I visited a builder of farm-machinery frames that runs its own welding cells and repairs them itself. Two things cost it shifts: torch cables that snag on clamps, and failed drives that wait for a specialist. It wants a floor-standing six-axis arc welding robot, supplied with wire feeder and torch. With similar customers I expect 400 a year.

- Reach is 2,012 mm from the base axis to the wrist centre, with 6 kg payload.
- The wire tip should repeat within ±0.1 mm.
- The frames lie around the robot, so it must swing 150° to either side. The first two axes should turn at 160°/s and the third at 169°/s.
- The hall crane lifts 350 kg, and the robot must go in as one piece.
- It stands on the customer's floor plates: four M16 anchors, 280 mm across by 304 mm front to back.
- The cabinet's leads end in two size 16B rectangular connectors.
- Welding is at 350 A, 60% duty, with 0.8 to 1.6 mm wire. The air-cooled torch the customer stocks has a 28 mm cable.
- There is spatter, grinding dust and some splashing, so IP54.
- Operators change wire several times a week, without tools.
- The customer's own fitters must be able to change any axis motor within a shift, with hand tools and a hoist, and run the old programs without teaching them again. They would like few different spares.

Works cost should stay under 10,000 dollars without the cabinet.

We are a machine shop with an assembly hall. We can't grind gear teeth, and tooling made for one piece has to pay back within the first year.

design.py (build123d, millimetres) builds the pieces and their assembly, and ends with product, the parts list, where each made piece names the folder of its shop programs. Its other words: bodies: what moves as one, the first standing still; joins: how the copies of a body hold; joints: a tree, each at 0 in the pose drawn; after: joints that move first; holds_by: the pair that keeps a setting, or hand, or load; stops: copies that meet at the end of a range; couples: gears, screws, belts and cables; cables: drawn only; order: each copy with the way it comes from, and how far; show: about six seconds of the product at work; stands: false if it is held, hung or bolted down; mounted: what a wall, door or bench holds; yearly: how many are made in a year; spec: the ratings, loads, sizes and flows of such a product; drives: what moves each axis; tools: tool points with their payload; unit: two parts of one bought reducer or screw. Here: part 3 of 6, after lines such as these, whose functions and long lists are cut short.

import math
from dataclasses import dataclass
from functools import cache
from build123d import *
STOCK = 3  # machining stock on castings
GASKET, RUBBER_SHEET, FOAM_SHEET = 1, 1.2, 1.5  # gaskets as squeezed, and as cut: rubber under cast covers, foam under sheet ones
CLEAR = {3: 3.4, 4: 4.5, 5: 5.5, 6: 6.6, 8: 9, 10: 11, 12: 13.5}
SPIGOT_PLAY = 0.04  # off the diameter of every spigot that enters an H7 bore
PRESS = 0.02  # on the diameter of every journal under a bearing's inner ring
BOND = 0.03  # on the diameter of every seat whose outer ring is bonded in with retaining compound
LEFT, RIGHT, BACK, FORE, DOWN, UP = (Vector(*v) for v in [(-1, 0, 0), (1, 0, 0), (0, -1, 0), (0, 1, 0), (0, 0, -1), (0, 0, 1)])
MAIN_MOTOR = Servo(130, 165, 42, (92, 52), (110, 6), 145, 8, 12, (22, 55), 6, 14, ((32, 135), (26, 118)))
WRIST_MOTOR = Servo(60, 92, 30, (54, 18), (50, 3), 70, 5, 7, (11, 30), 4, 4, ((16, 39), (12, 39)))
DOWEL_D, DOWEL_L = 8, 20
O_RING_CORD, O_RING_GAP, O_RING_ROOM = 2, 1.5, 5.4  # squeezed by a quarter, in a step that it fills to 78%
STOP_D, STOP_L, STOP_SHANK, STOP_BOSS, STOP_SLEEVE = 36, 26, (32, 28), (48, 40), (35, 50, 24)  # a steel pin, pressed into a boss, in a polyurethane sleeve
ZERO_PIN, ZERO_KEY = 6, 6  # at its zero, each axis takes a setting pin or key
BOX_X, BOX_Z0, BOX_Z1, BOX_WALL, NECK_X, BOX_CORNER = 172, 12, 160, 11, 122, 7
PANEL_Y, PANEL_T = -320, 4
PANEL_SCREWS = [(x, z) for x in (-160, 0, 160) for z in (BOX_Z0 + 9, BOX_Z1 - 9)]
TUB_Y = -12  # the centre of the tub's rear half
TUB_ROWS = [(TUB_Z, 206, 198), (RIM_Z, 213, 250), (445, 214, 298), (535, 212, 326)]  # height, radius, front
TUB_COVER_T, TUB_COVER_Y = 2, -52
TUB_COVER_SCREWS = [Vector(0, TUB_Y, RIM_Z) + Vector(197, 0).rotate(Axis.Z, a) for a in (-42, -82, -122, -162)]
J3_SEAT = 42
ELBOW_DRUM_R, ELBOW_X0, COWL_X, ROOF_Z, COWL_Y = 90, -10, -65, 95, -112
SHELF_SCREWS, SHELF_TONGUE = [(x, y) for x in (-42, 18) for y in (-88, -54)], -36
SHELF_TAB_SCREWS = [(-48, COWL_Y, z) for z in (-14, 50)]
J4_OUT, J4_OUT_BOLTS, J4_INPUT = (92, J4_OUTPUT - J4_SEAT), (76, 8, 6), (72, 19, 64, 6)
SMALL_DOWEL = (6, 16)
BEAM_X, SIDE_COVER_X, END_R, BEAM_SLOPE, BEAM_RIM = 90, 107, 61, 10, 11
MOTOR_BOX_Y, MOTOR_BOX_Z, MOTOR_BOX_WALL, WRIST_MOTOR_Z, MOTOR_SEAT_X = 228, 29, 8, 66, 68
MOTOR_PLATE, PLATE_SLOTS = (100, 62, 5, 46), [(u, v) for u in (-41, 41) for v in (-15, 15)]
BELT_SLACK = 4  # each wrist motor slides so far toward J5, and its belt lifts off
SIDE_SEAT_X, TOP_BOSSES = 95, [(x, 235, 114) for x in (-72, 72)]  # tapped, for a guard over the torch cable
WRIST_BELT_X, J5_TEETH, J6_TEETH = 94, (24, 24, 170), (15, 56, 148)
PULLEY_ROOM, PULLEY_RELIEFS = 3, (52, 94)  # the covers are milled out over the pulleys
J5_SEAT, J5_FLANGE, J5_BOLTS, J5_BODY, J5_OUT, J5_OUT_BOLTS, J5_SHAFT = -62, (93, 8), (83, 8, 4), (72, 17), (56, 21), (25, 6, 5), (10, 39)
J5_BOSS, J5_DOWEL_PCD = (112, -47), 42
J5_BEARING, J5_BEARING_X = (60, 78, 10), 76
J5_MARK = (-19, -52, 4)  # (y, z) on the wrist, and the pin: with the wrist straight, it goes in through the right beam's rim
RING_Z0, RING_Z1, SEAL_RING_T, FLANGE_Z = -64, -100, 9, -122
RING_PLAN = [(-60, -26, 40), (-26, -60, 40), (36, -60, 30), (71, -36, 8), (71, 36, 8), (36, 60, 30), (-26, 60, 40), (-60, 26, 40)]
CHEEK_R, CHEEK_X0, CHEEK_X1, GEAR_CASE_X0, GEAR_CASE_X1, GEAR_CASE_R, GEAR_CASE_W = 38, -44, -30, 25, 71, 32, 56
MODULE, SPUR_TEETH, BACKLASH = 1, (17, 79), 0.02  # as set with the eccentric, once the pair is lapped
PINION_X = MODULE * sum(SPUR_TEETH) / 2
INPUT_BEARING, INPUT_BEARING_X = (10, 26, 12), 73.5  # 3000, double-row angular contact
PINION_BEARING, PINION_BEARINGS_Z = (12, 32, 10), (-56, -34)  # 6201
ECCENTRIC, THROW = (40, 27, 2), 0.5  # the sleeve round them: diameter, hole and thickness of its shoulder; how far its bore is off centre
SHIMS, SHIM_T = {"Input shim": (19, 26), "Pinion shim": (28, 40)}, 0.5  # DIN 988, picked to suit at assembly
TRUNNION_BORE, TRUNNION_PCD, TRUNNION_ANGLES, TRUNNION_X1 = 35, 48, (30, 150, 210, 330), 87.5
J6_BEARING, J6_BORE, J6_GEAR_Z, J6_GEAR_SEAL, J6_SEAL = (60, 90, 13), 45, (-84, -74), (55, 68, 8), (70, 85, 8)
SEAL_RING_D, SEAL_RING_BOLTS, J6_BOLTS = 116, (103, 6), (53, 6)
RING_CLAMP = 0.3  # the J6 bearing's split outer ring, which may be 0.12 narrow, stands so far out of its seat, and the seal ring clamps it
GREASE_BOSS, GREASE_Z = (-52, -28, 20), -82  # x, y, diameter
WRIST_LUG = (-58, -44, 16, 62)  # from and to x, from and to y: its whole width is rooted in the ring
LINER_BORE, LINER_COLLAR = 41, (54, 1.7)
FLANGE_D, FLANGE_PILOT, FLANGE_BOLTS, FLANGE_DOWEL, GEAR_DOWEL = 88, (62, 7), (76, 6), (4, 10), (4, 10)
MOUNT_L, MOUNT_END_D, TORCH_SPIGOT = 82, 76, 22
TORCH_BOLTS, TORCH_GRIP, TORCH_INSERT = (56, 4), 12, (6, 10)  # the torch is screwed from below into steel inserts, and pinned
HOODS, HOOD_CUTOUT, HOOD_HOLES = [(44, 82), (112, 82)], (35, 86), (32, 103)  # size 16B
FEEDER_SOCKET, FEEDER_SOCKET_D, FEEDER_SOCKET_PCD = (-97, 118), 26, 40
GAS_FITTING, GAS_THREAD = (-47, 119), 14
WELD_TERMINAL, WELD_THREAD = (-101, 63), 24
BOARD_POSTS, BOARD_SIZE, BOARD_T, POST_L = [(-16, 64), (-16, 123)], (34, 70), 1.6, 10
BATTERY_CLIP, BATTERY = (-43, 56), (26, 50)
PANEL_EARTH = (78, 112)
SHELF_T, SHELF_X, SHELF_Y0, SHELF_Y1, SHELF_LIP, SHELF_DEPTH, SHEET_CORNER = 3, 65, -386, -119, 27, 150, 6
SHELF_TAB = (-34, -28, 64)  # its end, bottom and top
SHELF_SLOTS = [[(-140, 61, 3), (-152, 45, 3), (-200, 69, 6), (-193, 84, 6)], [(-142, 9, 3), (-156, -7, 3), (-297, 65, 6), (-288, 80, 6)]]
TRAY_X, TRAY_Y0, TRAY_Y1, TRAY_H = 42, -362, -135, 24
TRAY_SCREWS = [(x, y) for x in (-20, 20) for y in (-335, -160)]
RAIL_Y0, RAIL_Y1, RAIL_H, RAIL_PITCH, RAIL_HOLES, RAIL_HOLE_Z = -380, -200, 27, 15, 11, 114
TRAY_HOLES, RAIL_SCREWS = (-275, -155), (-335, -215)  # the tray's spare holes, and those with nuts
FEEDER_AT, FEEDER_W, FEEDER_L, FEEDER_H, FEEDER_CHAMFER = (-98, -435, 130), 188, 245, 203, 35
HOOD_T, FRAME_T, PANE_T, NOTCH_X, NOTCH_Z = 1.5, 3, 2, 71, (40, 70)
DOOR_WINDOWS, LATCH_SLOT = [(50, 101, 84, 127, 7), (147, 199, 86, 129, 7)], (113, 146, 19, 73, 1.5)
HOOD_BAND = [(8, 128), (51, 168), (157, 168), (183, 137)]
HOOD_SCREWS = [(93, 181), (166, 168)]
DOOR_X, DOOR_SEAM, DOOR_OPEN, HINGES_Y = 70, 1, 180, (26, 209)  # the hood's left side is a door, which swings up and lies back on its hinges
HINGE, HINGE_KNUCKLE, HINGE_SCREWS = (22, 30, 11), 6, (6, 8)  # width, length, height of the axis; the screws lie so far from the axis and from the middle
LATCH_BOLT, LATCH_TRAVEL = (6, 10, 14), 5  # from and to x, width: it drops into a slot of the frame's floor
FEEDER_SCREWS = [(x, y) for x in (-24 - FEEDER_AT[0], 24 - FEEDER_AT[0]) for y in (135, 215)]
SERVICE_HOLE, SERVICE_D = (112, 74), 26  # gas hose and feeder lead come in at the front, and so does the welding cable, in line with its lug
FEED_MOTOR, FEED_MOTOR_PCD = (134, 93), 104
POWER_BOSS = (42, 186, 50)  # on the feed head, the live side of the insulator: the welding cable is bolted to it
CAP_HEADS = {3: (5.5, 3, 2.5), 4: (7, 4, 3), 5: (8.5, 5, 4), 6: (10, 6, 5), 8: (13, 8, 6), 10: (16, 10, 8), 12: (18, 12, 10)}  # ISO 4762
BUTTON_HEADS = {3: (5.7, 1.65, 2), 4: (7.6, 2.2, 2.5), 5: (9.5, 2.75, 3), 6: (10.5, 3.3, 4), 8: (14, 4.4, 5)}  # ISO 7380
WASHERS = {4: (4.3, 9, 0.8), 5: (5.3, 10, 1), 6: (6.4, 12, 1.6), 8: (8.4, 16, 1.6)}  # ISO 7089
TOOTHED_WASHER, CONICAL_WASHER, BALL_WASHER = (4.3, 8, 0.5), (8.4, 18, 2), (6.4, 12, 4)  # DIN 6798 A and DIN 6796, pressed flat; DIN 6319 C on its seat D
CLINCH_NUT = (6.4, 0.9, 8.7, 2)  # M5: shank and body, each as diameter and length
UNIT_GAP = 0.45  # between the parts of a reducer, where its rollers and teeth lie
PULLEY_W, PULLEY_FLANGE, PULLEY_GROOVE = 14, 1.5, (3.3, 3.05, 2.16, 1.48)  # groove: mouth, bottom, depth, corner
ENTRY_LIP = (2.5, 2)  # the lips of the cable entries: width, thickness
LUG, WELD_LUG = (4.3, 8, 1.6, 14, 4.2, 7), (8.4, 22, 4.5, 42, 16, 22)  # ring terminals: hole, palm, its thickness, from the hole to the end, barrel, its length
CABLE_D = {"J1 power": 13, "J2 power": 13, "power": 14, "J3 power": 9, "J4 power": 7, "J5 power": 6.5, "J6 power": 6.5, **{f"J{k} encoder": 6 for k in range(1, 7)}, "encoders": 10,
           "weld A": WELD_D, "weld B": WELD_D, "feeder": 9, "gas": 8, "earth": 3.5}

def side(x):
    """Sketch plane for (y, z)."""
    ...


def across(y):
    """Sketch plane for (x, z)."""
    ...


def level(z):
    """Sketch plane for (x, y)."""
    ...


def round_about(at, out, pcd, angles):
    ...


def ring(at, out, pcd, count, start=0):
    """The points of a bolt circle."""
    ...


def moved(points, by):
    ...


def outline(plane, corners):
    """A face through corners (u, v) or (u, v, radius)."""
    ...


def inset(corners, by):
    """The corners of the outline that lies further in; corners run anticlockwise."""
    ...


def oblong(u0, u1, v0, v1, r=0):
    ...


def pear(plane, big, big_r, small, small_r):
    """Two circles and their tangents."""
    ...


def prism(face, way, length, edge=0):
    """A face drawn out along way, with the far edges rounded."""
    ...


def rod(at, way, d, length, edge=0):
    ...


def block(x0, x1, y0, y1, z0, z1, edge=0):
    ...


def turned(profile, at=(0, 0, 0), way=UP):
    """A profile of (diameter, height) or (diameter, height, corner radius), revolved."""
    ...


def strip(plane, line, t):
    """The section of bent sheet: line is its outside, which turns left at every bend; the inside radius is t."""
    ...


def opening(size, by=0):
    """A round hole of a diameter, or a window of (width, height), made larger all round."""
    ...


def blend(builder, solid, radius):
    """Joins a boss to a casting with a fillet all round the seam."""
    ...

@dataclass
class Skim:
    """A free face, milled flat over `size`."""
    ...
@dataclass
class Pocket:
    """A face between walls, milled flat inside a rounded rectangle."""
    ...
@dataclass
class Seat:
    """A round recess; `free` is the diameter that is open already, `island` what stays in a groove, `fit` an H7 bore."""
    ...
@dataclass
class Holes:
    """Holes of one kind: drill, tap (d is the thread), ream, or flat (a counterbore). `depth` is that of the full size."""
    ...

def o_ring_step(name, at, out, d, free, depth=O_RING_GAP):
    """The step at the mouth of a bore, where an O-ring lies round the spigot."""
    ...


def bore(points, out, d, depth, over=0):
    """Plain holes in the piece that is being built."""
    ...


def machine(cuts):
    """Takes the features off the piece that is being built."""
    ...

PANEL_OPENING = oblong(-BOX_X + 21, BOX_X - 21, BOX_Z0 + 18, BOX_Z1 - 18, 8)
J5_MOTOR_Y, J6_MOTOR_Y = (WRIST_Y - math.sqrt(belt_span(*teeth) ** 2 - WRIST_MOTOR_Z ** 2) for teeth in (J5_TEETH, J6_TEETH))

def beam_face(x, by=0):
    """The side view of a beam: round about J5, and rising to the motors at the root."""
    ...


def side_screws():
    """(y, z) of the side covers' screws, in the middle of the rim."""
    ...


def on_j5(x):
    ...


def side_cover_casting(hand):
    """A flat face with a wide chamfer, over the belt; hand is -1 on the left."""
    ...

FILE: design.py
def side_cover_cuts(hand):
    floor, (small, large) = hand * (WRIST_BELT_X + PULLEY_W / 2 + PULLEY_ROOM), PULLEY_RELIEFS
    motor_y = J6_MOTOR_Y if hand > 0 else J5_MOTOR_Y
    return [
        Skim("joint face", (hand * (BEAM_X + GASKET), 265, 28), LEFT * hand, (490, 186), over=STOCK),
        Seat("motor pulley relief", (floor, motor_y, WRIST_MOTOR_Z), LEFT * hand, small, 0, free=2, over=STOCK),
        Seat("pulley relief", on_j5(floor), LEFT * hand, large if hand > 0 else small, 0, free=2, over=STOCK),
        Holes("screws", [(hand * (BEAM_X + GASKET), y, z) for y, z in side_screws()], LEFT * hand, "drill", CLEAR[4], 5),
        Holes("screw seats", [(hand * SIDE_COVER_X, y, z) for y, z in side_screws()], RIGHT * hand, "flat", 8, SIDE_COVER_X - SIDE_SEAT_X, over=1)]


def make_side_cover(hand):
    with BuildPart() as cover:
        add(side_cover_casting(hand))
        machine(side_cover_cuts(hand))
    return cover.part


def make_left_cover():
    return make_side_cover(-1)


def make_right_cover():
    return make_side_cover(1)


def make_side_gasket():
    with BuildPart() as gasket:
        extrude(beam_face(0), RUBBER_SHEET, RIGHT)
        extrude(beam_face(0, BEAM_RIM), RUBBER_SHEET, RIGHT, mode=Mode.SUBTRACT)
        bore([(0, y, z) for y, z in side_screws()], LEFT, CLEAR[4], RUBBER_SHEET)
    return gasket.part


MOTOR_PLATE_TAPS = Holes("motor screws", ring((0, 0, MOTOR_PLATE[2]), UP, WRIST_MOTOR.pcd, 4, 45), UP, "tap", 5, MOTOR_PLATE[2] + 2)


def make_motor_plate():
    """Carries a wrist motor, and slides on its slots to tension the belt."""
    length, width, t, ears = MOTOR_PLATE
    with BuildPart() as plate:
        with BuildSketch():
            RectangleRounded(width, width, 7)
            RectangleRounded(length, ears, 4)
            Circle(WRIST_MOTOR.spigot[0] / 2 + 0.15, mode=Mode.SUBTRACT)
            with Locations(*[(math.copysign(length / 2, u), v) for u, v in PLATE_SLOTS]):
                SlotCenterToCenter(length - 2 * (PLATE_SLOTS[-1][0] - BELT_SLACK), CLEAR[5], mode=Mode.SUBTRACT)
        extrude(amount=t)
        machine([MOTOR_PLATE_TAPS])
    return plate.part


# ---------------------------------------------------------------- wrist

J5_OUTPUT = J5_SEAT + J5_OUT[1]
GEAR_CASE_TOP, J6_BEARING_Z = 30, RING_Z1 + J6_BEARING[2]
GEAR_ROOM_Z = J6_GEAR_Z[1] + 2
ECCENTRIC_TOP = Vector(PINION_X, THROW, GEAR_CASE_TOP)
ECCENTRIC_Z = (PINION_BEARINGS_Z[0] - ECCENTRIC[2], PINION_BEARINGS_Z[1] + PINION_BEARING[2])


@cache
def wrist_casting():
    with BuildPart() as wrist:
        add(prism(outline(level(RING_Z1 - STOCK), RING_PLAN), UP, RING_Z0 - RING_Z1 + STOCK, 5))
        blend(wrist, rod((0, 0, RING_Z0 - 1), UP, 78, 7), 3)
        # left: the cheek on the J5 output; right: the case of the bevel gears
        add(prism(pear(side(CHEEK_X0), (0, 0), CHEEK_R, (0, RING_Z0), 30), RIGHT, CHEEK_X1 + 2 - CHEEK_X0, 3))
        extrude(outline(level(RING_Z0 - 2), oblong(GEAR_CASE_X0, GEAR_CASE_X1 - 2, -GEAR_CASE_W / 2, GEAR_CASE_W / 2, 6)), GEAR_CASE_TOP - RING_Z0 + 2, UP)
        add(rod((GEAR_CASE_X1 - 16, 0, 0), RIGHT, 2 * GEAR_CASE_R - 5, 16 + STOCK))
        extrude(outline(level(RING_Z0 - 2), oblong(PINION_X, GEAR_CASE_X1 - 0.2, -14, 14, 3)), GEAR_CASE_TOP - RING_Z0 + 2, UP)
        # a lug at the front, and the boss of the grease inlet
        add(block(*WRIST_LUG, RING_Z1 + 8, RING_Z0 - 3, 3))
        add(rod((*GREASE_BOSS[:2], RING_Z1 + 2), UP, GREASE_BOSS[2], 26, 7))
        add(turned([(0, RING_Z1 - 5), (77, RING_Z1 - 5), (77, GEAR_ROOM_Z - STOCK), (49, GEAR_ROOM_Z - STOCK), (49, RING_Z0 + 8), (0, RING_Z0 + 8)]), mode=Mode.SUBTRACT)
        bore([ECCENTRIC_TOP], UP, ECCENTRIC[0] - 2 * STOCK, GEAR_CASE_TOP - ECCENTRIC_Z[0] - STOCK)
        bore([(GEAR_CASE_X1, 0, 0)], RIGHT, TRUNNION_BORE - 2 * STOCK, GEAR_CASE_X1 - GEAR_CASE_X0, over=STOCK)
    return wrist.part.solid()


UNDERSIDE = Vector(0, 0, RING_Z1 + RING_CLAMP)
GREASE_IN = Holes("grease inlet", [(GREASE_BOSS[0] - GREASE_BOSS[2] / 2, GREASE_BOSS[1], GREASE_Z)], LEFT, "tap", 6, 10, over=1)
GREASE_OUT = Holes("grease outlet", [(GEAR_CASE_X1, 0, GREASE_Z + 3)], RIGHT, "tap", 6, 15, over=1)
# The eccentric is turned with a pin through the bevel gears' grease inlet, and locked
WRIST_JIG = [
    Holes("bevel grease inlet", [(PINION_X, GEAR_CASE_W / 2, ECCENTRIC_Z[1])], FORE, "tap", 8, 11.5),
    Holes("eccentric screw", [(PINION_X, GEAR_CASE_W / 2, sum(ECCENTRIC_Z) / 2)], FORE, "tap", 5, 9)]
WRIST_CUTS = [
    Skim("underside", UNDERSIDE + RIGHT * 5, DOWN, (134, 122), over=STOCK + RING_CLAMP),
    o_ring_step("seal ring", UNDERSIDE, DOWN, J6_BEARING[1], 77, O_RING_GAP - RING_CLAMP),
    Seat("J6 bearing", (0, 0, RING_Z1 + O_RING_GAP), DOWN, J6_BEARING[1], J6_BEARING[2] - O_RING_GAP, free=77, fit=True, lead=0.4),
    Seat("gear room", (0, 0, J6_BEARING_Z), DOWN, 83, GEAR_ROOM_Z - J6_BEARING_Z, free=49),
    Seat("gear seal", (0, 0, GEAR_ROOM_Z), DOWN, *J6_GEAR_SEAL[1:], free=49, fit=True, lead=0.5),
    Holes("seal ring screws", ring(UNDERSIDE, DOWN, *SEAL_RING_BOLTS), DOWN, "tap", 4, 9),
    GREASE_IN, GREASE_OUT, Holes("grease way", GREASE_IN.at, LEFT, "drill", GREASE_IN.drill, 35, over=1),
    Holes("pinion room", [(PINION_X, 0, GEAR_CASE_TOP)], UP, "flat", 22, GEAR_CASE_TOP - J6_GEAR_Z[0] + 2),
    Seat("eccentric", ECCENTRIC_TOP, UP, ECCENTRIC[0], GEAR_CASE_TOP - ECCENTRIC_Z[0] + SHIM_T, free=22, fit=True, lead=0.5),
    Seat("trunnion face", (GEAR_CASE_X1, 0, 0), RIGHT, 2 * GEAR_CASE_R, 0, free=TRUNNION_BORE - 2 * STOCK, over=STOCK),
    o_ring_step("trunnion", (GEAR_CASE_X1, 0, 0), RIGHT, TRUNNION_BORE, TRUNNION_BORE - 2 * STOCK),
    Seat("trunnion bore", (GEAR_CASE_X1 - O_RING_GAP, 0, 0), RIGHT, TRUNNION_BORE, GEAR_CASE_X1 - GEAR_CASE_X0, free=TRUNNION_BORE - 2 * STOCK, fit=True, lead=0.4),
    Holes("trunnion screws", round_about((GEAR_CASE_X1, 0, 0), RIGHT, TRUNNION_PCD, TRUNNION_ANGLES), RIGHT, "tap", 4, 9.5),
    Holes("J5 zero mark", [(GEAR_CASE_X1 - 2, *J5_MARK[:2])], RIGHT, "ream", J5_MARK[2], 5, over=1),
    Holes("cheek seat", [(CHEEK_X1 + 2, 0, 0)], RIGHT, "flat", TRUNNION_BORE - 1, 2, over=1),
    Seat("output pilot", (CHEEK_X0, 0, 0), LEFT, J5_OUT[0], J5_OUTPUT - CHEEK_X0, fit=True, lead=0.5),
    Holes("output screws", ring((J5_OUTPUT, 0, 0), LEFT, *J5_OUT_BOLTS[:2]), LEFT, "drill", CLEAR[5], CHEEK_X1 + 3 - J5_OUTPUT),
    Holes("output dowel", ring((J5_OUTPUT, 0, 0), LEFT, J5_DOWEL_PCD, 1), LEFT, "ream", SMALL_DOWEL[0], SMALL_DOWEL[1] / 2)]


def make_wrist():
    with BuildPart() as wrist:
        add(wrist_casting())
        machine(WRIST_CUTS + WRIST_JIG)
    return wrist.part


# The J6 train. Profiles are (diameter, height).

# The trunnion carries the wrist in the right beam, and the J6 input shaft in itself; z is the wrist's x
BEARING_END, SPIGOT_X = INPUT_BEARING_X + INPUT_BEARING[2], GEAR_CASE_X1 - 4
TRUNNION_PROFILE = [
    (INPUT_BEARING[1] + 1, SPIGOT_X), (TRUNNION_BORE - SPIGOT_PLAY - 1, SPIGOT_X), (TRUNNION_BORE - SPIGOT_PLAY, SPIGOT_X + 0.5), (TRUNNION_BORE - SPIGOT_PLAY, GEAR_CASE_X1),
    (J5_BEARING[0] - 1, GEAR_CASE_X1), (J5_BEARING[0] + PRESS, GEAR_CASE_X1 + 1), (J5_BEARING[0] + PRESS, J5_BEARING_X + J5_BEARING[2]), (65, J5_BEARING_X + J5_BEARING[2]),
    (65, TRUNNION_X1), (21, TRUNNION_X1), (21, BEARING_END + SHIM_T), (INPUT_BEARING[1] + BOND, BEARING_END + SHIM_T), (INPUT_BEARING[1] + BOND, SPIGOT_X + 0.5)]
TRUNNION_SCREWS = round_about((0, 0, TRUNNION_X1), UP, TRUNNION_PCD, TRUNNION_ANGLES)
TRUNNION_CUTS = [
    Holes("screws", TRUNNION_SCREWS, UP, "drill", CLEAR[4], TRUNNION_X1 - GEAR_CASE_X1 + 1),
    Holes("screw seats", TRUNNION_SCREWS, UP, "flat", 8, 4.5),
    Holes("jacking threads", ring((0, 0, TRUNNION_X1), UP, TRUNNION_PCD, 2, 90), UP, "tap", 5, TRUNNION_X1 - GEAR_CASE_X1 + 2)]


def make_trunnion():
    with BuildPart() as trunnion:
        add(turned(TRUNNION_PROFILE))
        machine(TRUNNION_CUTS)
    return trunnion.part


BEVEL_BORE, BEVEL_HUB, SHOULDER = 10, 17, 14.4  # the last is what bears on an inner ring
BEVEL_BACKS = (INPUT_BEARING_X - PINION_X, -ECCENTRIC_Z[1])  # from the apex to the end of each hub
BEVEL_PIN, BEVEL_PIN_AT = (3, 16), 3.5  # a spring pin through each hub, so far from its end
J6_PULLEY_W, J6_PULLEY_HUB, PULLEY_SEAT, INPUT_COLLAR, J6_KEY = 11, (26, 2.5), 14, 17, (5, 12, 3)  # the key is DIN 6885 A: width, length, depth in the shaft
INPUT_START, INPUT_END, INPUT_JOURNAL = PINION_X + 13.5, WRIST_BELT_X + J6_PULLEY_W / 2 + J6_PULLEY_HUB[1], INPUT_BEARING[0] + 0.008
COLLAR_X = WRIST_BELT_X - J6_PULLEY_W / 2  # the collar stands between the bearing and the pulley
INPUT_PROFILE = [
    (0, INPUT_START), (BEVEL_BORE - 1, INPUT_START), (BEVEL_BORE - 0.02, INPUT_START + 0.5), (BEVEL_BORE - 0.02, INPUT_BEARING_X), (INPUT_JOURNAL, INPUT_BEARING_X + 0.5),
    (INPUT_JOURNAL, BEARING_END), (SHOULDER, BEARING_END), (INPUT_COLLAR, BEARING_END + 1.3), (INPUT_COLLAR, COLLAR_X), (PULLEY_SEAT - 0.02, COLLAR_X), (PULLEY_SEAT - 0.02, INPUT_END - 0.5),
    (PULLEY_SEAT - 1, INPUT_END), (0, INPUT_END)]
KEY_AT = Vector(0, PULLEY_SEAT / 2 - J6_KEY[2], COLLAR_X + 1 + J6_KEY[1] / 2)
INPUT_CUTS = [
    Holes("cross pin", [(0, BEVEL_BORE / 2, INPUT_BEARING_X - BEVEL_PIN_AT)], FORE, "drill", BEVEL_PIN[0], BEVEL_BORE + 0.5),
    Pocket("keyway", KEY_AT + UP * 3, FORE, (J6_KEY[0], J6_KEY[1] + 6), corner=2.45, over=J6_KEY[2])]


def make_input_shaft():
    with BuildPart() as shaft:
        add(turned(INPUT_PROFILE))
        machine(INPUT_CUTS)
    return shaft.part


def flank(teeth, radius, module=MODULE, backlash=BACKLASH):
    """Half the angle that an involute tooth takes up at a radius; each of the two gears gives half the backlash."""
    pitch, involute = module * teeth / 2, lambda a: math.tan(a) - a
    base = pitch * math.cos(math.radians(20))
    return (math.pi * module / 2 - backlash / 2) / (2 * pitch) + involute(math.radians(20)) - involute(math.acos(min(base / radius, 1)))


def tooth_gaps(teeth, z0, z1):
    """What the hob takes out of a blank."""
    pitch = MODULE * teeth / 2
    root, low, tip = pitch - 1.25 * MODULE, max(pitch * math.cos(math.radians(20)), pitch - MODULE), pitch + MODULE
    radii = (root, low, (low + pitch) / 2, pitch, (pitch + tip) / 2, tip + 0.05)
    wall = [[Vector(r, 0, z0).rotate(Axis.Z, hand * math.degrees(math.pi / teeth - flank(teeth, r))) for r in radii] for hand in (-1, 1)]
    gap = Face(Wire([*[edge for w in wall for edge in (Edge.make_line(*w[:2]), Edge.make_three_point_arc(*w[1:4]), Edge.make_three_point_arc(*w[3:]))],
                     Edge.make_line(wall[0][0], wall[1][0]), Edge.make_three_point_arc(wall[0][-1], (tip + 0.3, 0, z0), wall[1][-1])]))
    return [prism(gap, UP, z1 - z0).rotate(Axis.Z, 360 * (k + 0.5) / teeth) for k in range(teeth)]


PINION_Z, PINION_JOURNAL = (J6_GEAR_Z[0] - 1, J6_GEAR_Z[1] + 1), PINION_BEARING[0] + 0.01
PINION_PROFILE = [
    (0, PINION_Z[0]), (MODULE * (SPUR_TEETH[0] + 2), PINION_Z[0]), (MODULE * (SPUR_TEETH[0] + 2), PINION_Z[1]), (SHOULDER, PINION_Z[1]), (SHOULDER, PINION_BEARINGS_Z[0]),
    (PINION_JOURNAL, PINION_BEARINGS_Z[0]), (PINION_JOURNAL, -BEVEL_BACKS[1] - 1), (PINION_BEARING[0] - 1, -BEVEL_BACKS[1] - 0.3), (BEVEL_BORE - 0.02, -BEVEL_BACKS[1] - 0.3),
    (BEVEL_BORE - 0.02, -10.5), (BEVEL_BORE - 1, -10), (0, -10)]
PINION_CUTS = [Holes("cross pin", [(0, BEVEL_BORE / 2, BEVEL_PIN_AT - BEVEL_BACKS[1])], FORE, "drill", BEVEL_PIN[0], BEVEL_BORE + 0.5)]


def make_pinion_shaft():
    with BuildPart() as shaft:
        add(turned(PINION_PROFILE))
        add(tooth_gaps(SPUR_TEETH[0], *PINION_Z), mode=Mode.SUBTRACT)
        machine(PINION_CUTS)
    return shaft.part


SPACER_PROFILE = [c[:2] for c in oblong(PINION_BEARING[0] + 0.2, 16, PINION_BEARINGS_Z[0] + PINION_BEARING[2], PINION_BEARINGS_Z[1])]


def make_spacer():
    with BuildPart() as spacer:
        add(turned(SPACER_PROFILE))
    return spacer.part


ECCENTRIC_FIT = ECCENTRIC[0] - 0.03
ECCENTRIC_PROFILE = [
    (ECCENTRIC[1], ECCENTRIC_Z[0]), (ECCENTRIC_FIT - 1, ECCENTRIC_Z[0]), (ECCENTRIC_FIT, ECCENTRIC_Z[0] + 0.5), (ECCENTRIC_FIT, ECCENTRIC_Z[1]), (ECCENTRIC[1], ECCENTRIC_Z[1])]
ECCENTRIC_CUTS = [
    Seat("bearing bore", (0, -THROW, ECCENTRIC_Z[1]), UP, PINION_BEARING[1] + BOND, ECCENTRIC_Z[1] - PINION_BEARINGS_Z[0], free=ECCENTRIC[1] - 2 * THROW, fit=True, lead=0.3),
    Pocket("notch", (0, ECCENTRIC[0] / 2 - 2, ECCENTRIC_Z[1] - 3), UP, (4, 10), corner=1.6, over=3)]


def make_eccentric():
    """Holds the pinion's bearings. A turn of 6 degrees moves the pinion 0.05 into the hollow gear; the whole lifts out for service."""
    with BuildPart() as eccentric:
        add(turned(ECCENTRIC_PROFILE))
        machine(ECCENTRIC_CUTS)
    return eccentric.part


J6_JOINT_Z = RING_Z1 + 4  # where the hollow gear ends inside the bearing; the flange stays 0.2 short of it, so the screws clamp the ring
GEAR_TOP = RING_Z0 - LINER_COLLAR[1] - 0.3
GEAR_PROFILE = [
    (J6_BORE, J6_JOINT_Z), (J6_BEARING[0] - 1, J6_JOINT_Z), (J6_BEARING[0] + PRESS, J6_JOINT_Z + 0.5), (J6_BEARING[0] + PRESS, J6_BEARING_Z), (68, J6_BEARING_Z), (68, J6_GEAR_Z[0]),
    (MODULE * (SPUR_TEETH[1] + 2), J6_GEAR_Z[0]), (MODULE * (SPUR_TEETH[1] + 2), J6_GEAR_Z[1]), (J6_GEAR_SEAL[0], J6_GEAR_Z[1]), (J6_GEAR_SEAL[0], GEAR_TOP - 1),
    (J6_GEAR_SEAL[0] - 1, GEAR_TOP), (J6_BORE, GEAR_TOP)]
GEAR_CUTS = [
    Holes("flange screws", ring((0, 0, J6_JOINT_Z), DOWN, *J6_BOLTS), DOWN, "tap", 3, 8),
    Holes("flange dowel", ring((0, 0, J6_JOINT_Z), DOWN, J6_BOLTS[0], 1, 30), DOWN, "ream", GEAR_DOWEL[0], GEAR_DOWEL[1] / 2)]


def make_hollow_gear():
    """A quench would pull this thin ring out of round, and the shop grinds no teeth: they are cut last, in tempered steel, true to the ground journals"""
    with BuildPart() as gear:
        add(turned(GEAR_PROFILE))
        add(tooth_gaps(SPUR_TEETH[1], *J6_GEAR_Z), mode=Mode.SUBTRACT)
        machine(GEAR_CUTS)
    return gear.part


LINER_PROFILE = [
    (LINER_BORE + 1, J6_JOINT_Z), (J6_BORE - 1, J6_JOINT_Z), (J6_BORE - 0.2, J6_JOINT_Z + 1), (J6_BORE - 0.2, GEAR_TOP), (LINER_COLLAR[0], GEAR_TOP), (LINER_COLLAR[0], GEAR_TOP + LINER_COLLAR[1]),
    (47.5, GEAR_TOP + LINER_COLLAR[1]), (47.5, RING_Z0 + 6), (LINER_BORE + 4, RING_Z0 + 6), (LINER_BORE + 1.5, RING_Z0 + 3), (LINER_BORE, RING_Z0 - 3), (LINER_BORE, J6_JOINT_Z + 1)]


def make_liner():
    """The torch cable bends over its mouth; its collar lies between the gear and the housing."""
    with BuildPart() as liner:
        add(turned(LINER_PROFILE))
    return liner.part


SEAL_RING_Z = RING_Z1 - SEAL_RING_T
SEAL_RING_PROFILE = [
    (J6_SEAL[1] + 1, SEAL_RING_Z), (SEAL_RING_D - 3, SEAL_RING_Z), (SEAL_RING_D, SEAL_RING_Z + 1.5), (SEAL_RING_D, RING_Z1), (78, RING_Z1), (78, SEAL_RING_Z + J6_SEAL[2]),
    (J6_SEAL[1], SEAL_RING_Z + J6_SEAL[2]), (J6_SEAL[1], SEAL_RING_Z + 0.5)]
SEAL_RING_CUTS = [
    Holes("screws", ring((0, 0, SEAL_RING_Z), DOWN, *SEAL_RING_BOLTS), DOWN, "drill", CLEAR[4], SEAL_RING_T + 1),
    Holes("screw seats", ring((0, 0, SEAL_RING_Z), DOWN, *SEAL_RING_BOLTS), DOWN, "flat", 8, 4.5),
    Holes("zero pin", [(0, -SEAL_RING_BOLTS[0] / 2, SEAL_RING_Z)], DOWN, "ream", ZERO_KEY, SEAL_RING_T + 1)]


def make_seal_ring():
    with BuildPart() as seal_ring:
        add(turned(SEAL_RING_PROFILE))
        machine(SEAL_RING_CUTS)
    return seal_ring.part


FLANGE_PROFILE = [
    (FLANGE_PILOT[0] + 1, FLANGE_Z), (FLANGE_D - 1, FLANGE_Z), (FLANGE_D, FLANGE_Z + 0.5), (FLANGE_D, SEAL_RING_Z - 1), (J6_SEAL[0], SEAL_RING_Z - 1), (J6_SEAL[0], RING_Z1 - 1),
    (J6_SEAL[0] - 1, RING_Z1), (J6_BEARING[0] - 0.02, RING_Z1), (J6_BEARING[0] - 0.02, J6_JOINT_Z - 0.7), (J6_BEARING[0] - 1, J6_JOINT_Z - 0.2), (J6_BORE, J6_JOINT_Z - 0.2),
    (J6_BORE, FLANGE_Z + FLANGE_PILOT[1]), (FLANGE_PILOT[0], FLANGE_Z + FLANGE_PILOT[1]), (FLANGE_PILOT[0], FLANGE_Z + 0.5)]
TOOL_SCREWS, TOOL_DOWEL = ring((0, 0, FLANGE_Z), DOWN, *FLANGE_BOLTS), ring((0, 0, FLANGE_Z), DOWN, FLANGE_BOLTS[0], 1, 30)
FLANGE_CUTS = [
    Holes("gear screws", ring((0, 0, FLANGE_Z + FLANGE_PILOT[1]), DOWN, *J6_BOLTS), DOWN, "drill", CLEAR[3], J6_JOINT_Z - FLANGE_Z - FLANGE_PILOT[1] + 1),
    Holes("gear dowel", ring((0, 0, FLANGE_Z + FLANGE_PILOT[1]), DOWN, J6_BOLTS[0], 1, 30), DOWN, "ream", GEAR_DOWEL[0], J6_JOINT_Z - FLANGE_Z - FLANGE_PILOT[1] + 1),
    Pocket("J6 zero notch", (0, -FLANGE_D / 2 - 1, SEAL_RING_Z - 0.5), DOWN, (ZERO_KEY, 8), corner=2.2, over=SEAL_RING_Z - FLANGE_Z),
    Holes("tool screws", TOOL_SCREWS, DOWN, "tap", 4, 8),
    Holes("tool dowel", TOOL_DOWEL, DOWN, "ream", FLANGE_DOWEL[0], FLANGE_DOWEL[1] / 2)]


def make_flange():
    with BuildPart() as flange:
        add(turned(FLANGE_PROFILE))
        machine(FLANGE_CUTS)
    return flange.part


# ---------------------------------------------------------------- torch mount

MOUNT_Z, MOUNT_GRIP = FLANGE_Z - MOUNT_L, 14
MOUNT_PROFILE = [
    (J6_BORE + 1, MOUNT_Z), (MOUNT_END_D - 4, MOUNT_Z), (MOUNT_END_D, MOUNT_Z + 4), (FLANGE_D - 5, FLANGE_Z - MOUNT_GRIP), (FLANGE_D, FLANGE_Z - MOUNT_GRIP + 3), (FLANGE_D, FLANGE_Z), (FLANGE_PILOT[0] - SPIGOT_PLAY, FLANGE_Z),
    (FLANGE_PILOT[0] - SPIGOT_PLAY, FLANGE_Z + 2.5), (FLANGE_PILOT[0] - 1, FLANGE_Z + 3), (J6_BORE, FLANGE_Z + 3), (J6_BORE, MOUNT_Z + 0.5)]
MOUNT_SET_SCREW = Vector(0, -MOUNT_END_D / 2 - 2, MOUNT_Z + TORCH_SPIGOT / 2 + 2)
TORCH_SCREWS, TORCH_DOWEL = ring((0, 0, MOUNT_Z), DOWN, *TORCH_BOLTS, 45), ring((0, 0, MOUNT_Z), DOWN, TORCH_BOLTS[0], 1, -90)
MOUNT_CUTS = [
    Holes("screws", TOOL_SCREWS, UP, "drill", CLEAR[4], MOUNT_GRIP + 1),
    Holes("dowel", TOOL_DOWEL, UP, "ream", FLANGE_DOWEL[0], FLANGE_DOWEL[1] / 2),
    Holes("flutes", moved(TOOL_SCREWS, DOWN * MOUNT_L), DOWN, "flat", 10, MOUNT_L - MOUNT_GRIP),
    Holes("inserts", TORCH_SCREWS, DOWN, "tap", TORCH_INSERT[0], TORCH_INSERT[1] + 2),
    Holes("torch dowel", TORCH_DOWEL, DOWN, "ream", FLANGE_DOWEL[0], FLANGE_DOWEL[1] / 2),
    Holes("set screw", [MOUNT_SET_SCREW], BACK, "tap", 6, 20)]


def make_torch_mount():
    """Insulates the torch from the robot: no screw or pin reaches from one end to the other."""
    with BuildPart() as mount:
        add(turned(MOUNT_PROFILE))
        machine(MOUNT_CUTS)
    return mount.part


# ---------------------------------------------------------------- panel, battery board and tub cover

PANEL_LINE = oblong(-BOX_X + 1, BOX_X - 1, BOX_Z0, BOX_Z1, BOX_CORNER)


def on_panel(spots, y=-PANEL_T):
    return [Vector(x, y, z) for x, z in spots]


HOOD_SCREW_SPOTS = [(x + u * HOOD_HOLES[0] / 2, z + v * HOOD_HOLES[1] / 2) for x, z in HOODS for u in (-1, 1) for v in (-1, 1)]
PANEL_TAPS = [
    Holes("connector screws", on_panel(HOOD_SCREW_SPOTS), BACK, "tap", 4, PANEL_T + 2),
    Holes("socket screws", ring(*on_panel([FEEDER_SOCKET]), BACK, FEEDER_SOCKET_PCD, 3, 90), BACK, "tap", 3, PANEL_T + 1),
    Holes("board posts", on_panel(BOARD_POSTS), BACK, "tap", 3, PANEL_T + 1),
    Holes("battery clip and earth", on_panel([BATTERY_CLIP, PANEL_EARTH]), BACK, "tap", 4, PANEL_T + 2)]


def make_panel():
    w, h = HOOD_CUTOUT
    with BuildPart() as panel:
        extrude(outline(across(0), PANEL_LINE), PANEL_T, BACK)
        for x, z in HOODS:
            extrude(outline(across(0), oblong(x - w / 2, x + w / 2, z - h / 2, z + h / 2, 2)), PANEL_T, BACK, mode=Mode.SUBTRACT)
        bore(on_panel(PANEL_SCREWS), BACK, CLEAR[5], PANEL_T)
        for spot, d in ((FEEDER_SOCKET, FEEDER_SOCKET_D), (GAS_FITTING, GAS_THREAD), (WELD_TERMINAL, WELD_THREAD)):
            bore(on_panel([spot]), BACK, d + 0.5, PANEL_T)
        machine(PANEL_TAPS)
    return panel.part


def make_panel_gasket():
    """Washers lie in its holes, and the screws tighten on those."""
    with BuildPart() as gasket:
        extrude(outline(across(0), PANEL_LINE), FOAM_SHEET, BACK)
        extrude(outline(across(0), PANEL_OPENING), FOAM_SHEET, BACK, mode=Mode.SUBTRACT)
        bore(on_panel(PANEL_SCREWS, 0), FORE, WASHERS[5][1], FOAM_SHEET)
    return gasket.part


BOARD_HOLES = [(0, v * (BOARD_POSTS[1][1] - BOARD_POSTS[0][1]) / 2) for v in (-1, 1)]


def make_battery_board():
    """Keeps the six encoders counting while the cabinet is off."""
    with BuildPart() as board:
        with BuildSketch():
            Rectangle(*BOARD_SIZE)
            with Locations(*BOARD_HOLES):
                Circle(3.2 / 2, mode=Mode.SUBTRACT)
        extrude(amount=BOARD_T)
    return board.part

def make_tub_cover():
    notch = MAIN_MOTOR.frame / 2 + 6
    with BuildPart() as cover:
        with BuildSketch():
            with Locations((0, TUB_Y)):
                Circle(TUB_ROWS[1][1])
            add(outline(level(0), [(-250, TUB_COVER_Y), (-notch - 50, TUB_COVER_Y, 8), (-notch - 30, -notch, 8), (notch, -notch, 8), (notch + 20, TUB_COVER_Y + 20, 8), (250, TUB_COVER_Y + 20),
                                   (250, 250), (-250, 250)]), mode=Mode.SUBTRACT)
        extrude(amount=TUB_COVER_T)
        bore([(p.X, p.Y, TUB_COVER_T) for p in TUB_COVER_SCREWS], UP, CLEAR[5], TUB_COVER_T)
    return cover.part


# ---------------------------------------------------------------- feeder shelf

SHELF_Z = ROOF_Z + SHELF_T
TRAY_NUTS = [(x, y, ROOF_Z) for x, y in TRAY_SCREWS]


def make_shelf():
    low, rear, lip = SHELF_Z - SHELF_DEPTH, SHELF_Y0 + 2 * SHELF_T + 1, SHELF_X - 2 * SHELF_T - 1
    with BuildPart() as shelf:
        extrude(strip(across(rear), [(SHELF_X, SHELF_Z - SHELF_LIP), (SHELF_X, SHELF_Z), (-SHELF_X, SHELF_Z), (-SHELF_X, low)], SHELF_T), SHELF_Y1 - rear, FORE)
        for cut in ([(rear, SHELF_Z - SHELF_LIP), (rear, low), (SHELF_Y1 - 10, low)], *SHELF_SLOTS):
            extrude(outline(side(-SHELF_X), cut), SHELF_T, RIGHT, mode=Mode.SUBTRACT)
        extrude(strip(side(-lip), [(rear + 1, SHELF_Z), (SHELF_Y0, SHELF_Z), (SHELF_Y0, SHELF_Z - SHELF_LIP)], SHELF_T), 2 * lip, RIGHT)
        fillet([e for e in shelf.edges().filter_by(Axis.Y) if e.center().Y < rear and e.center().Z < SHELF_Z - SHELF_LIP + 1], SHEET_CORNER)
        # the tongue lies on the elbow's roof
        extrude(outline(level(ROOF_Z), [(-lip, SHELF_Y1), (J3_SEAT - 6, SHELF_Y1), (J3_SEAT - 6, SHELF_TONGUE - 3, 8), (-lip, SHELF_TONGUE - 3, 8)]), SHELF_T, UP)
        with BuildSketch(level(ROOF_Z)):
            with Locations(*SHELF_SCREWS):
                SlotCenterToCenter(2, CLEAR[8], rotation=90)
        extrude(amount=SHELF_T, mode=Mode.SUBTRACT)
        # the gusset's tab is screwed to the back of the cowl, and carries the feeder's moment
        end, bottom, top = SHELF_TAB
        extrude(strip(level(bottom), [(end, COWL_Y), (-SHELF_X, COWL_Y), (-SHELF_X, SHELF_Y1)], SHELF_T), top - bottom, UP)
        bore(SHELF_TAB_SCREWS, FORE, CLEAR[6], SHELF_T)
        bore(TRAY_NUTS, DOWN, CLINCH_NUT[0], SHELF_T)
    return shelf.part


def make_tray():
    with BuildPart() as tray:
        extrude(strip(across(TRAY_Y0), [(-TRAY_X, SHELF_Z + TRAY_H), (-TRAY_X, SHELF_Z), (TRAY_X, SHELF_Z), (TRAY_X, SHELF_Z + TRAY_H)], SHELF_T), TRAY_Y1 - TRAY_Y0, FORE)
        fillet(tray.edges().filter_by(Axis.X).group_by(Axis.Z)[-1], SHEET_CORNER)
        bore([(x, y, SHELF_Z + SHELF_T) for x, y in TRAY_SCREWS], UP, CLEAR[5], SHELF_T)
        bore([(TRAY_X, y, RAIL_HOLE_Z) for y in TRAY_HOLES + RAIL_SCREWS], RIGHT, CLINCH_NUT[0], 2 * TRAY_X)
    return tray.part


RAIL_X = TRAY_X + SHELF_T
FEEDER_NUTS = [Vector(FEEDER_AT) + Vector(x, y, -SHELF_T) for x, y in FEEDER_SCREWS]


def make_rail():
    """Straddles the tray; its row of holes sets the feeder's distance from J4."""
    top = FEEDER_AT[2]
    with BuildPart() as rail:
        extrude(strip(across(RAIL_Y0), [(RAIL_X, top - RAIL_H), (RAIL_X, top), (-RAIL_X, top), (-RAIL_X, top - RAIL_H)], SHELF_T), RAIL_Y1 - RAIL_Y0, FORE)
        bore([(RAIL_X, RAIL_Y0 + RAIL_PITCH * (k + 1), RAIL_HOLE_Z) for k in range(RAIL_HOLES)], RIGHT, CLEAR[5], 2 * RAIL_X)
        bore(FEEDER_NUTS, DOWN, CLINCH_NUT[0], SHELF_T)
    return rail.part


# ---------------------------------------------------------------- feeder housing

HOOD_LINE = [(FEEDER_W, 0), (FEEDER_W, FEEDER_H - FEEDER_CHAMFER), (FEEDER_W - FEEDER_CHAMFER, FEEDER_H), (FEEDER_CHAMFER, FEEDER_H), (0, FEEDER_H - FEEDER_CHAMFER), (0, 0)]
FEED_MOTOR_SCREWS = ring((FEED_MOTOR[0], HOOD_T, FEED_MOTOR[1]), BACK, FEED_MOTOR_PCD, 3, 90)
FRAME_TAPS = [Holes("hood screws", [(x, y, z) for x, z in HOOD_SCREWS], out, "tap", 3, FRAME_T + 1) for y, out in ((HOOD_T, BACK), (FEEDER_L - HOOD_T, FORE))]


WELD_HOLE = (POWER_BOSS[0] - WELD_LUG[4] / 2, POWER_BOSS[2])
LATCH_Y = sum(LATCH_SLOT[:2]) / 2


def make_feeder_frame():
    """Floor and both ends; the notches let the wire in and the torch cable out. The door shuts against its left edge."""
    top, (bolt_x0, bolt_x1, bolt_w) = FEEDER_H - 14, LATCH_BOLT
    with BuildPart() as frame:
        extrude(strip(side(HOOD_T), [(HOOD_T, top), (HOOD_T, 0), (FEEDER_L - HOOD_T, 0), (FEEDER_L - HOOD_T, top)], FRAME_T), FEEDER_W - 2 * HOOD_T - 0.5, RIGHT)
        for y, z in zip((0, FEEDER_L / 2), NOTCH_Z):
            extrude(outline(across(y), [(0, z), (NOTCH_X, z, 14), (NOTCH_X, FEEDER_H), (0, FEEDER_H)]), FEEDER_L / 2, FORE, mode=Mode.SUBTRACT)
        corner = [(FEEDER_W, FEEDER_H - FEEDER_CHAMFER - 4), (FEEDER_W, FEEDER_H - 4), (FEEDER_W - FEEDER_CHAMFER, FEEDER_H - 4)]
        extrude(outline(across(0), corner), FEEDER_L, FORE, mode=Mode.SUBTRACT)
        extrude(outline(level(0), oblong(bolt_x0 - 0.3, bolt_x1 + 1, LATCH_Y - bolt_w / 2 - 2, LATCH_Y + bolt_w / 2 + 2, 1)), FRAME_T, UP, mode=Mode.SUBTRACT)
        bore([(x, y, FRAME_T) for x, y in FEEDER_SCREWS], UP, CLEAR[5], FRAME_T)
        bore(FEED_MOTOR_SCREWS, BACK, CLEAR[5], FRAME_T)
        bore([(FEED_MOTOR[0], HOOD_T, FEED_MOTOR[1])], BACK, 40.5, FRAME_T)
        bore([(x, FEEDER_L - HOOD_T, z) for x, z in (SERVICE_HOLE, WELD_HOLE)], FORE, SERVICE_D, FRAME_T)
        machine(FRAME_TAPS)
    return frame.part


def hinge_screws(hand):
    """On the hood's top; hand is -1 for the door."""
    return [Vector(DOOR_X + hand * HINGE_SCREWS[0], y + v * HINGE_SCREWS[1], FEEDER_H) for y in HINGES_Y for v in (-1, 1)]


def make_feeder_hood():
    with BuildPart() as hood:
        extrude(strip(across(0), [*HOOD_LINE[:3], (DOOR_X + DOOR_SEAM / 2, FEEDER_H)], HOOD_T), FEEDER_L, FORE)
        bore(hinge_screws(1), UP, CLEAR[3], HOOD_T)
    return hood.part


def make_feeder_door():
    with BuildPart() as door:
        extrude(strip(across(0), [(DOOR_X - DOOR_SEAM / 2, FEEDER_H), *HOOD_LINE[3:]], HOOD_T), FEEDER_L, FORE)
        for window in (*DOOR_WINDOWS, LATCH_SLOT):
            extrude(outline(side(0), oblong(*window)), HOOD_T, RIGHT, mode=Mode.SUBTRACT)
        bore(hinge_screws(-1), UP, CLEAR[3], HOOD_T)
    return door.part


HOOD_INSIDE = [(u, v, HOOD_T) for u, v, _ in inset(HOOD_LINE, HOOD_T)[1:-1]]


def make_hood_end():
    seam = DOOR_X + DOOR_SEAM / 2
    with BuildPart() as end:
        extrude(outline(across(0), [(FEEDER_W - HOOD_T, HOOD_BAND[-1][1]), *HOOD_INSIDE[:2], (seam, FEEDER_H - HOOD_T), (seam, HOOD_BAND[2][1]), *HOOD_BAND[2:]]), HOOD_T, FORE)
        bore([(x, 0, z) for x, z in HOOD_SCREWS], BACK, CLEAR[3], HOOD_T)
    return end.part


def make_door_end():
    """Its narrow leg stiffens the door's edge."""
    seam = DOOR_X - DOOR_SEAM / 2
    with BuildPart() as end:
        extrude(outline(across(0), [(seam, FEEDER_H - HOOD_T), *HOOD_INSIDE[2:], (HOOD_T, 0), (HOOD_BAND[0][0], 0), *HOOD_BAND[:2], (seam, HOOD_BAND[1][1])]), HOOD_T, FORE)
    return end.part


def make_hood_pane():
    """Smoked acrylic behind the door's windows."""
    with BuildPart() as pane:
        extrude(outline(side(HOOD_T), oblong(38, 211, 77, 141, 5)), PANE_T, RIGHT)
    return pane.part


# ---------------------------------------------------------------- bought: fasteners, bearings and seals


def hexagon(z, flats):
    return outline(level(z), [tuple(Vector(flats / math.sqrt(3), 0).rotate(Axis.Z, 60 * k))[:2] for k in range(6)])


def fastener_size(size):
    """The standard, the diameter and the length."""
    standard, numbers = size.split()
    d, _, length = numbers.lstrip("M").partition("x")
    return standard, float(d), float(length or 0)


@cache
def make_fastener(size):
    """ISO 4762 and ISO 7380 screws, ISO 4026 set screws, ISO 2338 dowels, ISO 8752 spring pins, ISO 7089 washers and self-clinching nuts."""
    standard, d, length = fastener_size(size)
    lead = d / 10
    shank = [(0, -length), (d - 2 * lead, -length), (d, lead - length)]
    with BuildPart() as part:
        if standard == "ISO2338":
            add(turned([(0, 0), (d - 2 * lead, 0), (d, lead), (d, length - lead), (d - 2 * lead, length), (0, length)]))
        elif standard == "ISO8752":
            add(turned([(0.6 * d, -length), *shank[1:2], (d, 2 * lead - length), (d, -2 * lead), (d - 2 * lead, 0), (0.6 * d, 0)]))
            add(block(-0.06 * d, 0.06 * d, -d, 0, -length, 0), mode=Mode.SUBTRACT)
        elif standard == "ISO7089":
            hole, outside, t = WASHERS[d]
            add(turned(oblong(hole, outside, 0, t)))
        elif standard == "CLINCH":
            neck, depth, body, height = CLINCH_NUT
            add(turned([(d, -depth), (neck, -depth), (neck, 0), (body, 0), (body, height), (d, height)]))
        elif standard == "ISO4026":
            add(turned([*shank, (d, 0), (0, 0)]))
            extrude(hexagon(0, d / 2), min(d, length) / 2, DOWN, mode=Mode.SUBTRACT)
        else:
            head, height, key = (CAP_HEADS if standard == "ISO4762" else BUTTON_HEADS)[d]
            crown = [(head, height - lead), (head - 2 * lead, height)] if standard == "ISO4762" else [(head, 0.15 * height), (0.9 * head, 0.4 * height), (1.25 * key, height)]
            add(turned([*shank, (d, 0), (head, 0), *crown, (0, height)]))
            extrude(hexagon(height, key), 0.55 * height, DOWN, mode=Mode.SUBTRACT)
    return part.part


@cache
def make_bearing_ring(size, outer, share=0.32):
    """One ring of a bearing; in the large ones the row of balls or rollers is drawn as a ridge on the inner ring."""
    d, outside, width = size
    split, ridge, lead = d + share * (outside - d) + 0.06 * outer, (outside - d) / 8, 0.3
    track = [(split, 0), *([(split, width / 2 - ridge), (split + 2 * ridge, width / 2), (split, width / 2 + ridge)] if d > 20 else []), (split, width)]
    seat = outside if outer else d
    edge = seat + (-2 if outer else 2) * lead
    with BuildPart() as part:
        add(turned([*track, (edge, width), (seat, width - lead), (seat, lead), (edge, 0)]))
    return part.part


@cache
def make_plain_ring(hole, outside, t):
    """A shim, a conical washer as pressed, a toothed washer whose teeth are left out, or a threaded insert"""
    with BuildPart() as plain:
        add(turned(oblong(hole, outside, 0, t)))
    return plain.part


def make_ball_washer():
    """A spherical washer on its conical seat, drawn as one"""
    hole, outside, t = BALL_WASHER
    with BuildPart() as washer:
        add(turned([(hole + 0.7, 0), (outside, 0), (outside, 2.8), (outside - 1, 2.8), (outside, 3.3), (outside, t), (hole, t), (hole, 1.7), (hole + 0.7, 1.7)]))
    return washer.part


def make_lip_seal(size):
    """The air side lies on z = 0."""
    d, outside, w = size
    with BuildPart() as seal:
        add(turned([(outside - 1, 0), (outside, 0.8), (outside, w - 0.8), (outside - 1, w), (outside - 3.4, w), (outside - 3.4, 0.28 * w), (d + 0.6 * w, 0.28 * w),
                    (d + 0.6 * w, 0.95 * w), (d + 0.46 * w, 0.95 * w), (d, 0.72 * w), (d + 0.41 * w, 0.28 * w), (d + 0.44 * w, 0)]))
    return seal.part


@cache
def make_o_ring(d, cord=O_RING_CORD):
    with BuildPart() as o_ring:
        Torus((d + cord) / 2, cord / 2)
    return o_ring.part


def make_end_cap(d, height):
    """A cup that is pressed into a bore, down from z = 0."""
    with BuildPart() as cap:
        add(turned([(0, -1.5), (d - 3, -1.5), (d - 3, -height), (d - 1, -height), (d, 0.5 - height), (d, 0), (0, 0)]))
    return cap.part


def make_stop_sleeve():
    """It is stretched over the stop."""
    bore_d, d, length = STOP_SLEEVE
    with BuildPart() as sleeve:
        add(turned(oblong(bore_d, d, STOP_L - 2 - length, STOP_L - 2)))
    return sleeve.part


def make_felt_ring(size):
    inner, outer, t = size
    with BuildPart() as seal:
        add(turned(oblong(inner, outer, 0, t)))
    return seal.part


def make_key():
    width, length, _ = J6_KEY
    with BuildPart() as key:
        with BuildSketch():
            SlotOverall(length, width)
        extrude(amount=width)
    return key.part


def make_cable_entry(size, wall, bundle, lip=ENTRY_LIP[0]):
    """Rubber, with a lip on each side of the wall and a slit from each hole to its edge: it seals the opening and grips the cables. The slits are left out"""
    t = ENTRY_LIP[1]
    with BuildPart() as entry:
        extrude(opening(size), wall, UP)
        for z in (-t, wall):
            extrude(Pos(0, 0, z) * opening(size, lip), t, UP)
        for name, (x, y) in bundle.items():
            bore([(x, y, -t)], DOWN, CABLE_D[name], wall + 2 * t)
    return entry.part


# ---------------------------------------------------------------- bought: servo motors. The flange lies on z = 0, the shaft points up, the plugs to +x.


def servo_inside(m):
    """The diameters of stator, rotor and journals, and where the stator's room begins and ends."""
    stator = m.pcd - 1.5 * m.screw - 10
    return stator, round(0.55 * stator), m.shaft[0] + 3, -m.flange - 4, m.brake - m.body


def plug_heights(m):
    return m.brake - m.body + m.plugs[0][0] / 3, -m.body - 0.55 * m.cap[1]


def shaft_thread(m):
    """The DIN 332 centre thread in the shaft's end."""
    d, length = m.shaft
    screw = 8 if d > 21 else 5 if d > 13 else 4
    return Holes("centre thread", [(0, 0, length)], UP, "tap", screw, 2.5 * screw)


def key_block(d, key, z0, z1, play=0):
    """A DIN 6885 key at +y, or its way."""
    return block(-key / 2 - play, key / 2 + play, 0, d / 2 + 0.4 * key + 4 * play, z0, z1)


@cache
def make_servo_housing(m):
    stator, _, journal, front, rear = servo_inside(m)
    half, notch, cap_end = m.frame / 2, m.pcd / math.sqrt(8) - 0.75 * m.screw - 1.5, -m.body - m.cap[1]
    with BuildPart() as housing:
        with BuildSketch() as frame:
            Rectangle(m.frame, m.frame)
            chamfer(frame.vertices(), m.chamfer)
        extrude(amount=-m.body)
        flute = prism(outline(level(-m.flange), oblong(notch, m.frame, notch, m.frame, 0.75 * m.screw + 1.5)), DOWN, m.body)
        add([flute.rotate(Axis.Z, 90 * k) for k in range(4)], mode=Mode.SUBTRACT)
        # seams at the flange and at the brake's cover; the larger frames are ribbed between them
        cuts = [block(half - 0.5, half + 1, -half, half, z - 0.5, z + 0.5) for z in (-m.flange - 2, m.brake / 2 - m.body)]
        if m.frame > WRIST_MOTOR.frame:
            cuts += [block(half - 1.5, half + 1, v * half - 1.5, v * half + 1.5, m.brake / 2 + 3 - m.body, -m.flange - 5) for v in (-0.45, -0.32, 0.32, 0.45)]
        add([cut.rotate(Axis.Z, 90 * k) for cut in cuts for k in range(4)], mode=Mode.SUBTRACT)
        if m is MAIN_MOTOR:
            add([rod((0, 0, -m.body), DOWN, m.cap[0] + 20, 3, 1), *[rod(p, DOWN, 7, 6, 1) for p in ring((0, 0, -m.body), DOWN, m.cap[0] + 10, 4, 45)]])
        add(turned([(0, 0), (m.spigot[0] - SPIGOT_PLAY, 0), (m.spigot[0] - SPIGOT_PLAY, m.spigot[1] - 0.5), (m.spigot[0] - 1, m.spigot[1]), (0, m.spigot[1])]))
        add(rod((0, 0, -m.body), DOWN, *m.cap, edge=m.cap[1] / 3))
        for (d, reach), z in zip(m.plugs, plug_heights(m)):
            add(rod((half / 2, 0, z), RIGHT, d, reach - half / 2, d / 8))
        bore(ring((0, 0, 0), UP, m.pcd, 4, 45), UP, CLEAR[m.screw], m.flange)
        for d, z0, z1 in ((journal + 0.06, m.spigot[1], -m.body), (stator, front, rear), (stator, rear - 6, 4 - m.body), (0.6 * m.cap[0], -m.body, cap_end + 4)):
            bore([(0, 0, z0)], UP, d, z0 - z1)
    return housing.part


@cache
def make_servo_stator(m):
    stator, rotor, _, front, rear = servo_inside(m)
    head = (front - rear) / 7
    with BuildPart() as part:
        add(turned([(rotor + 1, front - head), (rotor + 5, front - head), (rotor + 5, front - 2, 2), (stator - 5, front - 2, 2), (stator - 5, front - head), (stator, front - head),
                    (stator, rear + head), (stator - 5, rear + head), (stator - 5, rear + 2, 2), (rotor + 5, rear + 2, 2), (rotor + 5, rear + head), (rotor + 1, rear + head)]))
    return part.part


@cache
def make_servo_rotor(m):
    _, rotor, journal, front, rear = servo_inside(m)
    (d, length), head, end = m.shaft, (front - rear) / 7, -m.body - m.cap[1] / 2
    with BuildPart() as part:
        add(turned([(0, length), (d - 1, length), (d - 0.02, length - 0.5), (d - 0.02, m.spigot[1]), (journal, m.spigot[1]), (journal, front - 0.1), (journal + 6, front - 0.1), (journal + 6, front - head),
                    (rotor, front - head), (rotor, rear + head), (journal + 6, rear + head), (journal + 6, rear + 0.1), (journal, rear + 0.1), (journal, end), (0, end)]))
        add(key_block(d, m.key, m.spigot[1] + 3, length - 3))
        machine([shaft_thread(m)])
    return part.part


@cache
def make_servo_brake(m):
    stator, _, journal, _, rear = servo_inside(m)
    with BuildPart() as brake:
        add(turned([(journal + 1, rear - 6), (stator, rear - 6), (stator, rear - 9), (stator - 8, rear - 9), (stator - 8, rear - 12), (stator, rear - 12), (stator, 6 - m.body), (journal + 1, 6 - m.body)]))
    return brake.part


@cache
def make_servo_encoder(m):
    with BuildPart() as encoder:
        add(rod((0, 0, -m.body), DOWN, 0.6 * m.cap[0], m.cap[1] - 6, 1))
        bore([(0, 0, -m.body)], UP, m.shaft[0] + 4, m.cap[1] / 2 + 1)
    return encoder.part


# ---------------------------------------------------------------- bought: reducers. The seat lies on z = 0, the output points up


def track(d, z0, z1, depth):
    """The line between two parts of a reducer, rising through its bearing."""
    return [(d, z0), (d - depth, z0 + abs(depth) / 2), (d - depth, z1 - abs(depth) / 2), (d, z1)]


def spigot_end(d, z, way=1):
    """A spigot's chamfered end, from its side to its face."""
    return [(d - SPIGOT_PLAY, z - 0.5 * way), (d - 1, z)]


def output_holes(bolts, height, dowel, start, dowel_pcd=None):
    pcd, count, screw = bolts
    return [Holes("screws", ring((0, 0, height), UP, pcd, count, start), UP, "tap", screw, 2 * screw + 1),
            Holes("dowel", ring((0, 0, height), UP, dowel_pcd or pcd, 1), UP, "flat", dowel[0], dowel[1] / 2)]


def cycloid_holes(g):
    return output_holes(g.output_bolts, g.output[1], (DOWEL_D, DOWEL_L), 180 / g.output_bolts[1])


@cache
def make_cycloid_case(g):
    inner, depth, (pcd, count, screw) = g.output[0] + UNIT_GAP, g.body[1], g.case_bolts
    with BuildPart() as case:
        add(turned([(inner, -depth), *track(inner, 10 - depth, -4, 12), (inner, g.flange[1]), g.flange, (g.flange[0], 0), (g.body[0] - SPIGOT_PLAY, 0), *spigot_end(g.body[0], -depth, -1)]))
        bore(ring((0, 0, g.flange[1]), UP, pcd, count, 180 / count), UP, CLEAR[screw], g.flange[1])
    return case.part


@cache
def make_cycloid_output(g):
    (d, height), depth, inner = g.output, g.body[1], g.motor.shaft[0] + 14 + UNIT_GAP
    with BuildPart() as output:
        add(turned([(d - SPIGOT_PLAY, -depth), *track(d - SPIGOT_PLAY, 10 - depth, -4, 12), *spigot_end(d, height), (inner, height), (inner, 0.5 - depth), (inner + 1, -depth)]))
        machine(cycloid_holes(g))
    return output.part


@cache
def make_cycloid_input(g):
    """The input gear, keyed on the motor's shaft and screwed to its end. It slides into mesh, and comes out with the motor."""
    (d, length), start = g.motor.shaft, g.motor.spigot[1] + 1 - g.motor_at
    with BuildPart() as gear:
        add(turned([(d + 1, start), (d + 14, start), (d + 14, -UNIT_GAP - 1), (d + 12, -UNIT_GAP), (0, -UNIT_GAP), (0, length - g.motor_at), (d, length - g.motor_at), (d, start + 0.5)]))
        add(key_block(d, g.motor.key, start, length - g.motor_at, 0.02), mode=Mode.SUBTRACT)
        bore([(0, 0, 0)], UP, CLEAR[shaft_thread(g.motor).d], g.motor_at - length)
    return gear.part


J4_OUTPUT_HOLES = output_holes(J4_OUT_BOLTS, J4_OUT[1], SMALL_DOWEL, 22.5)
J4_INPUT_HOLES = [Holes("screws", ring((0, 0, -J4_INPUT[1]), DOWN, *J4_INPUT[2:]), DOWN, "tap", 3, 9.5)]
J4_RACE_D, J4_WAVE_D, J4_COVER, J5_WAVE_D = 112, 82, -6, 30
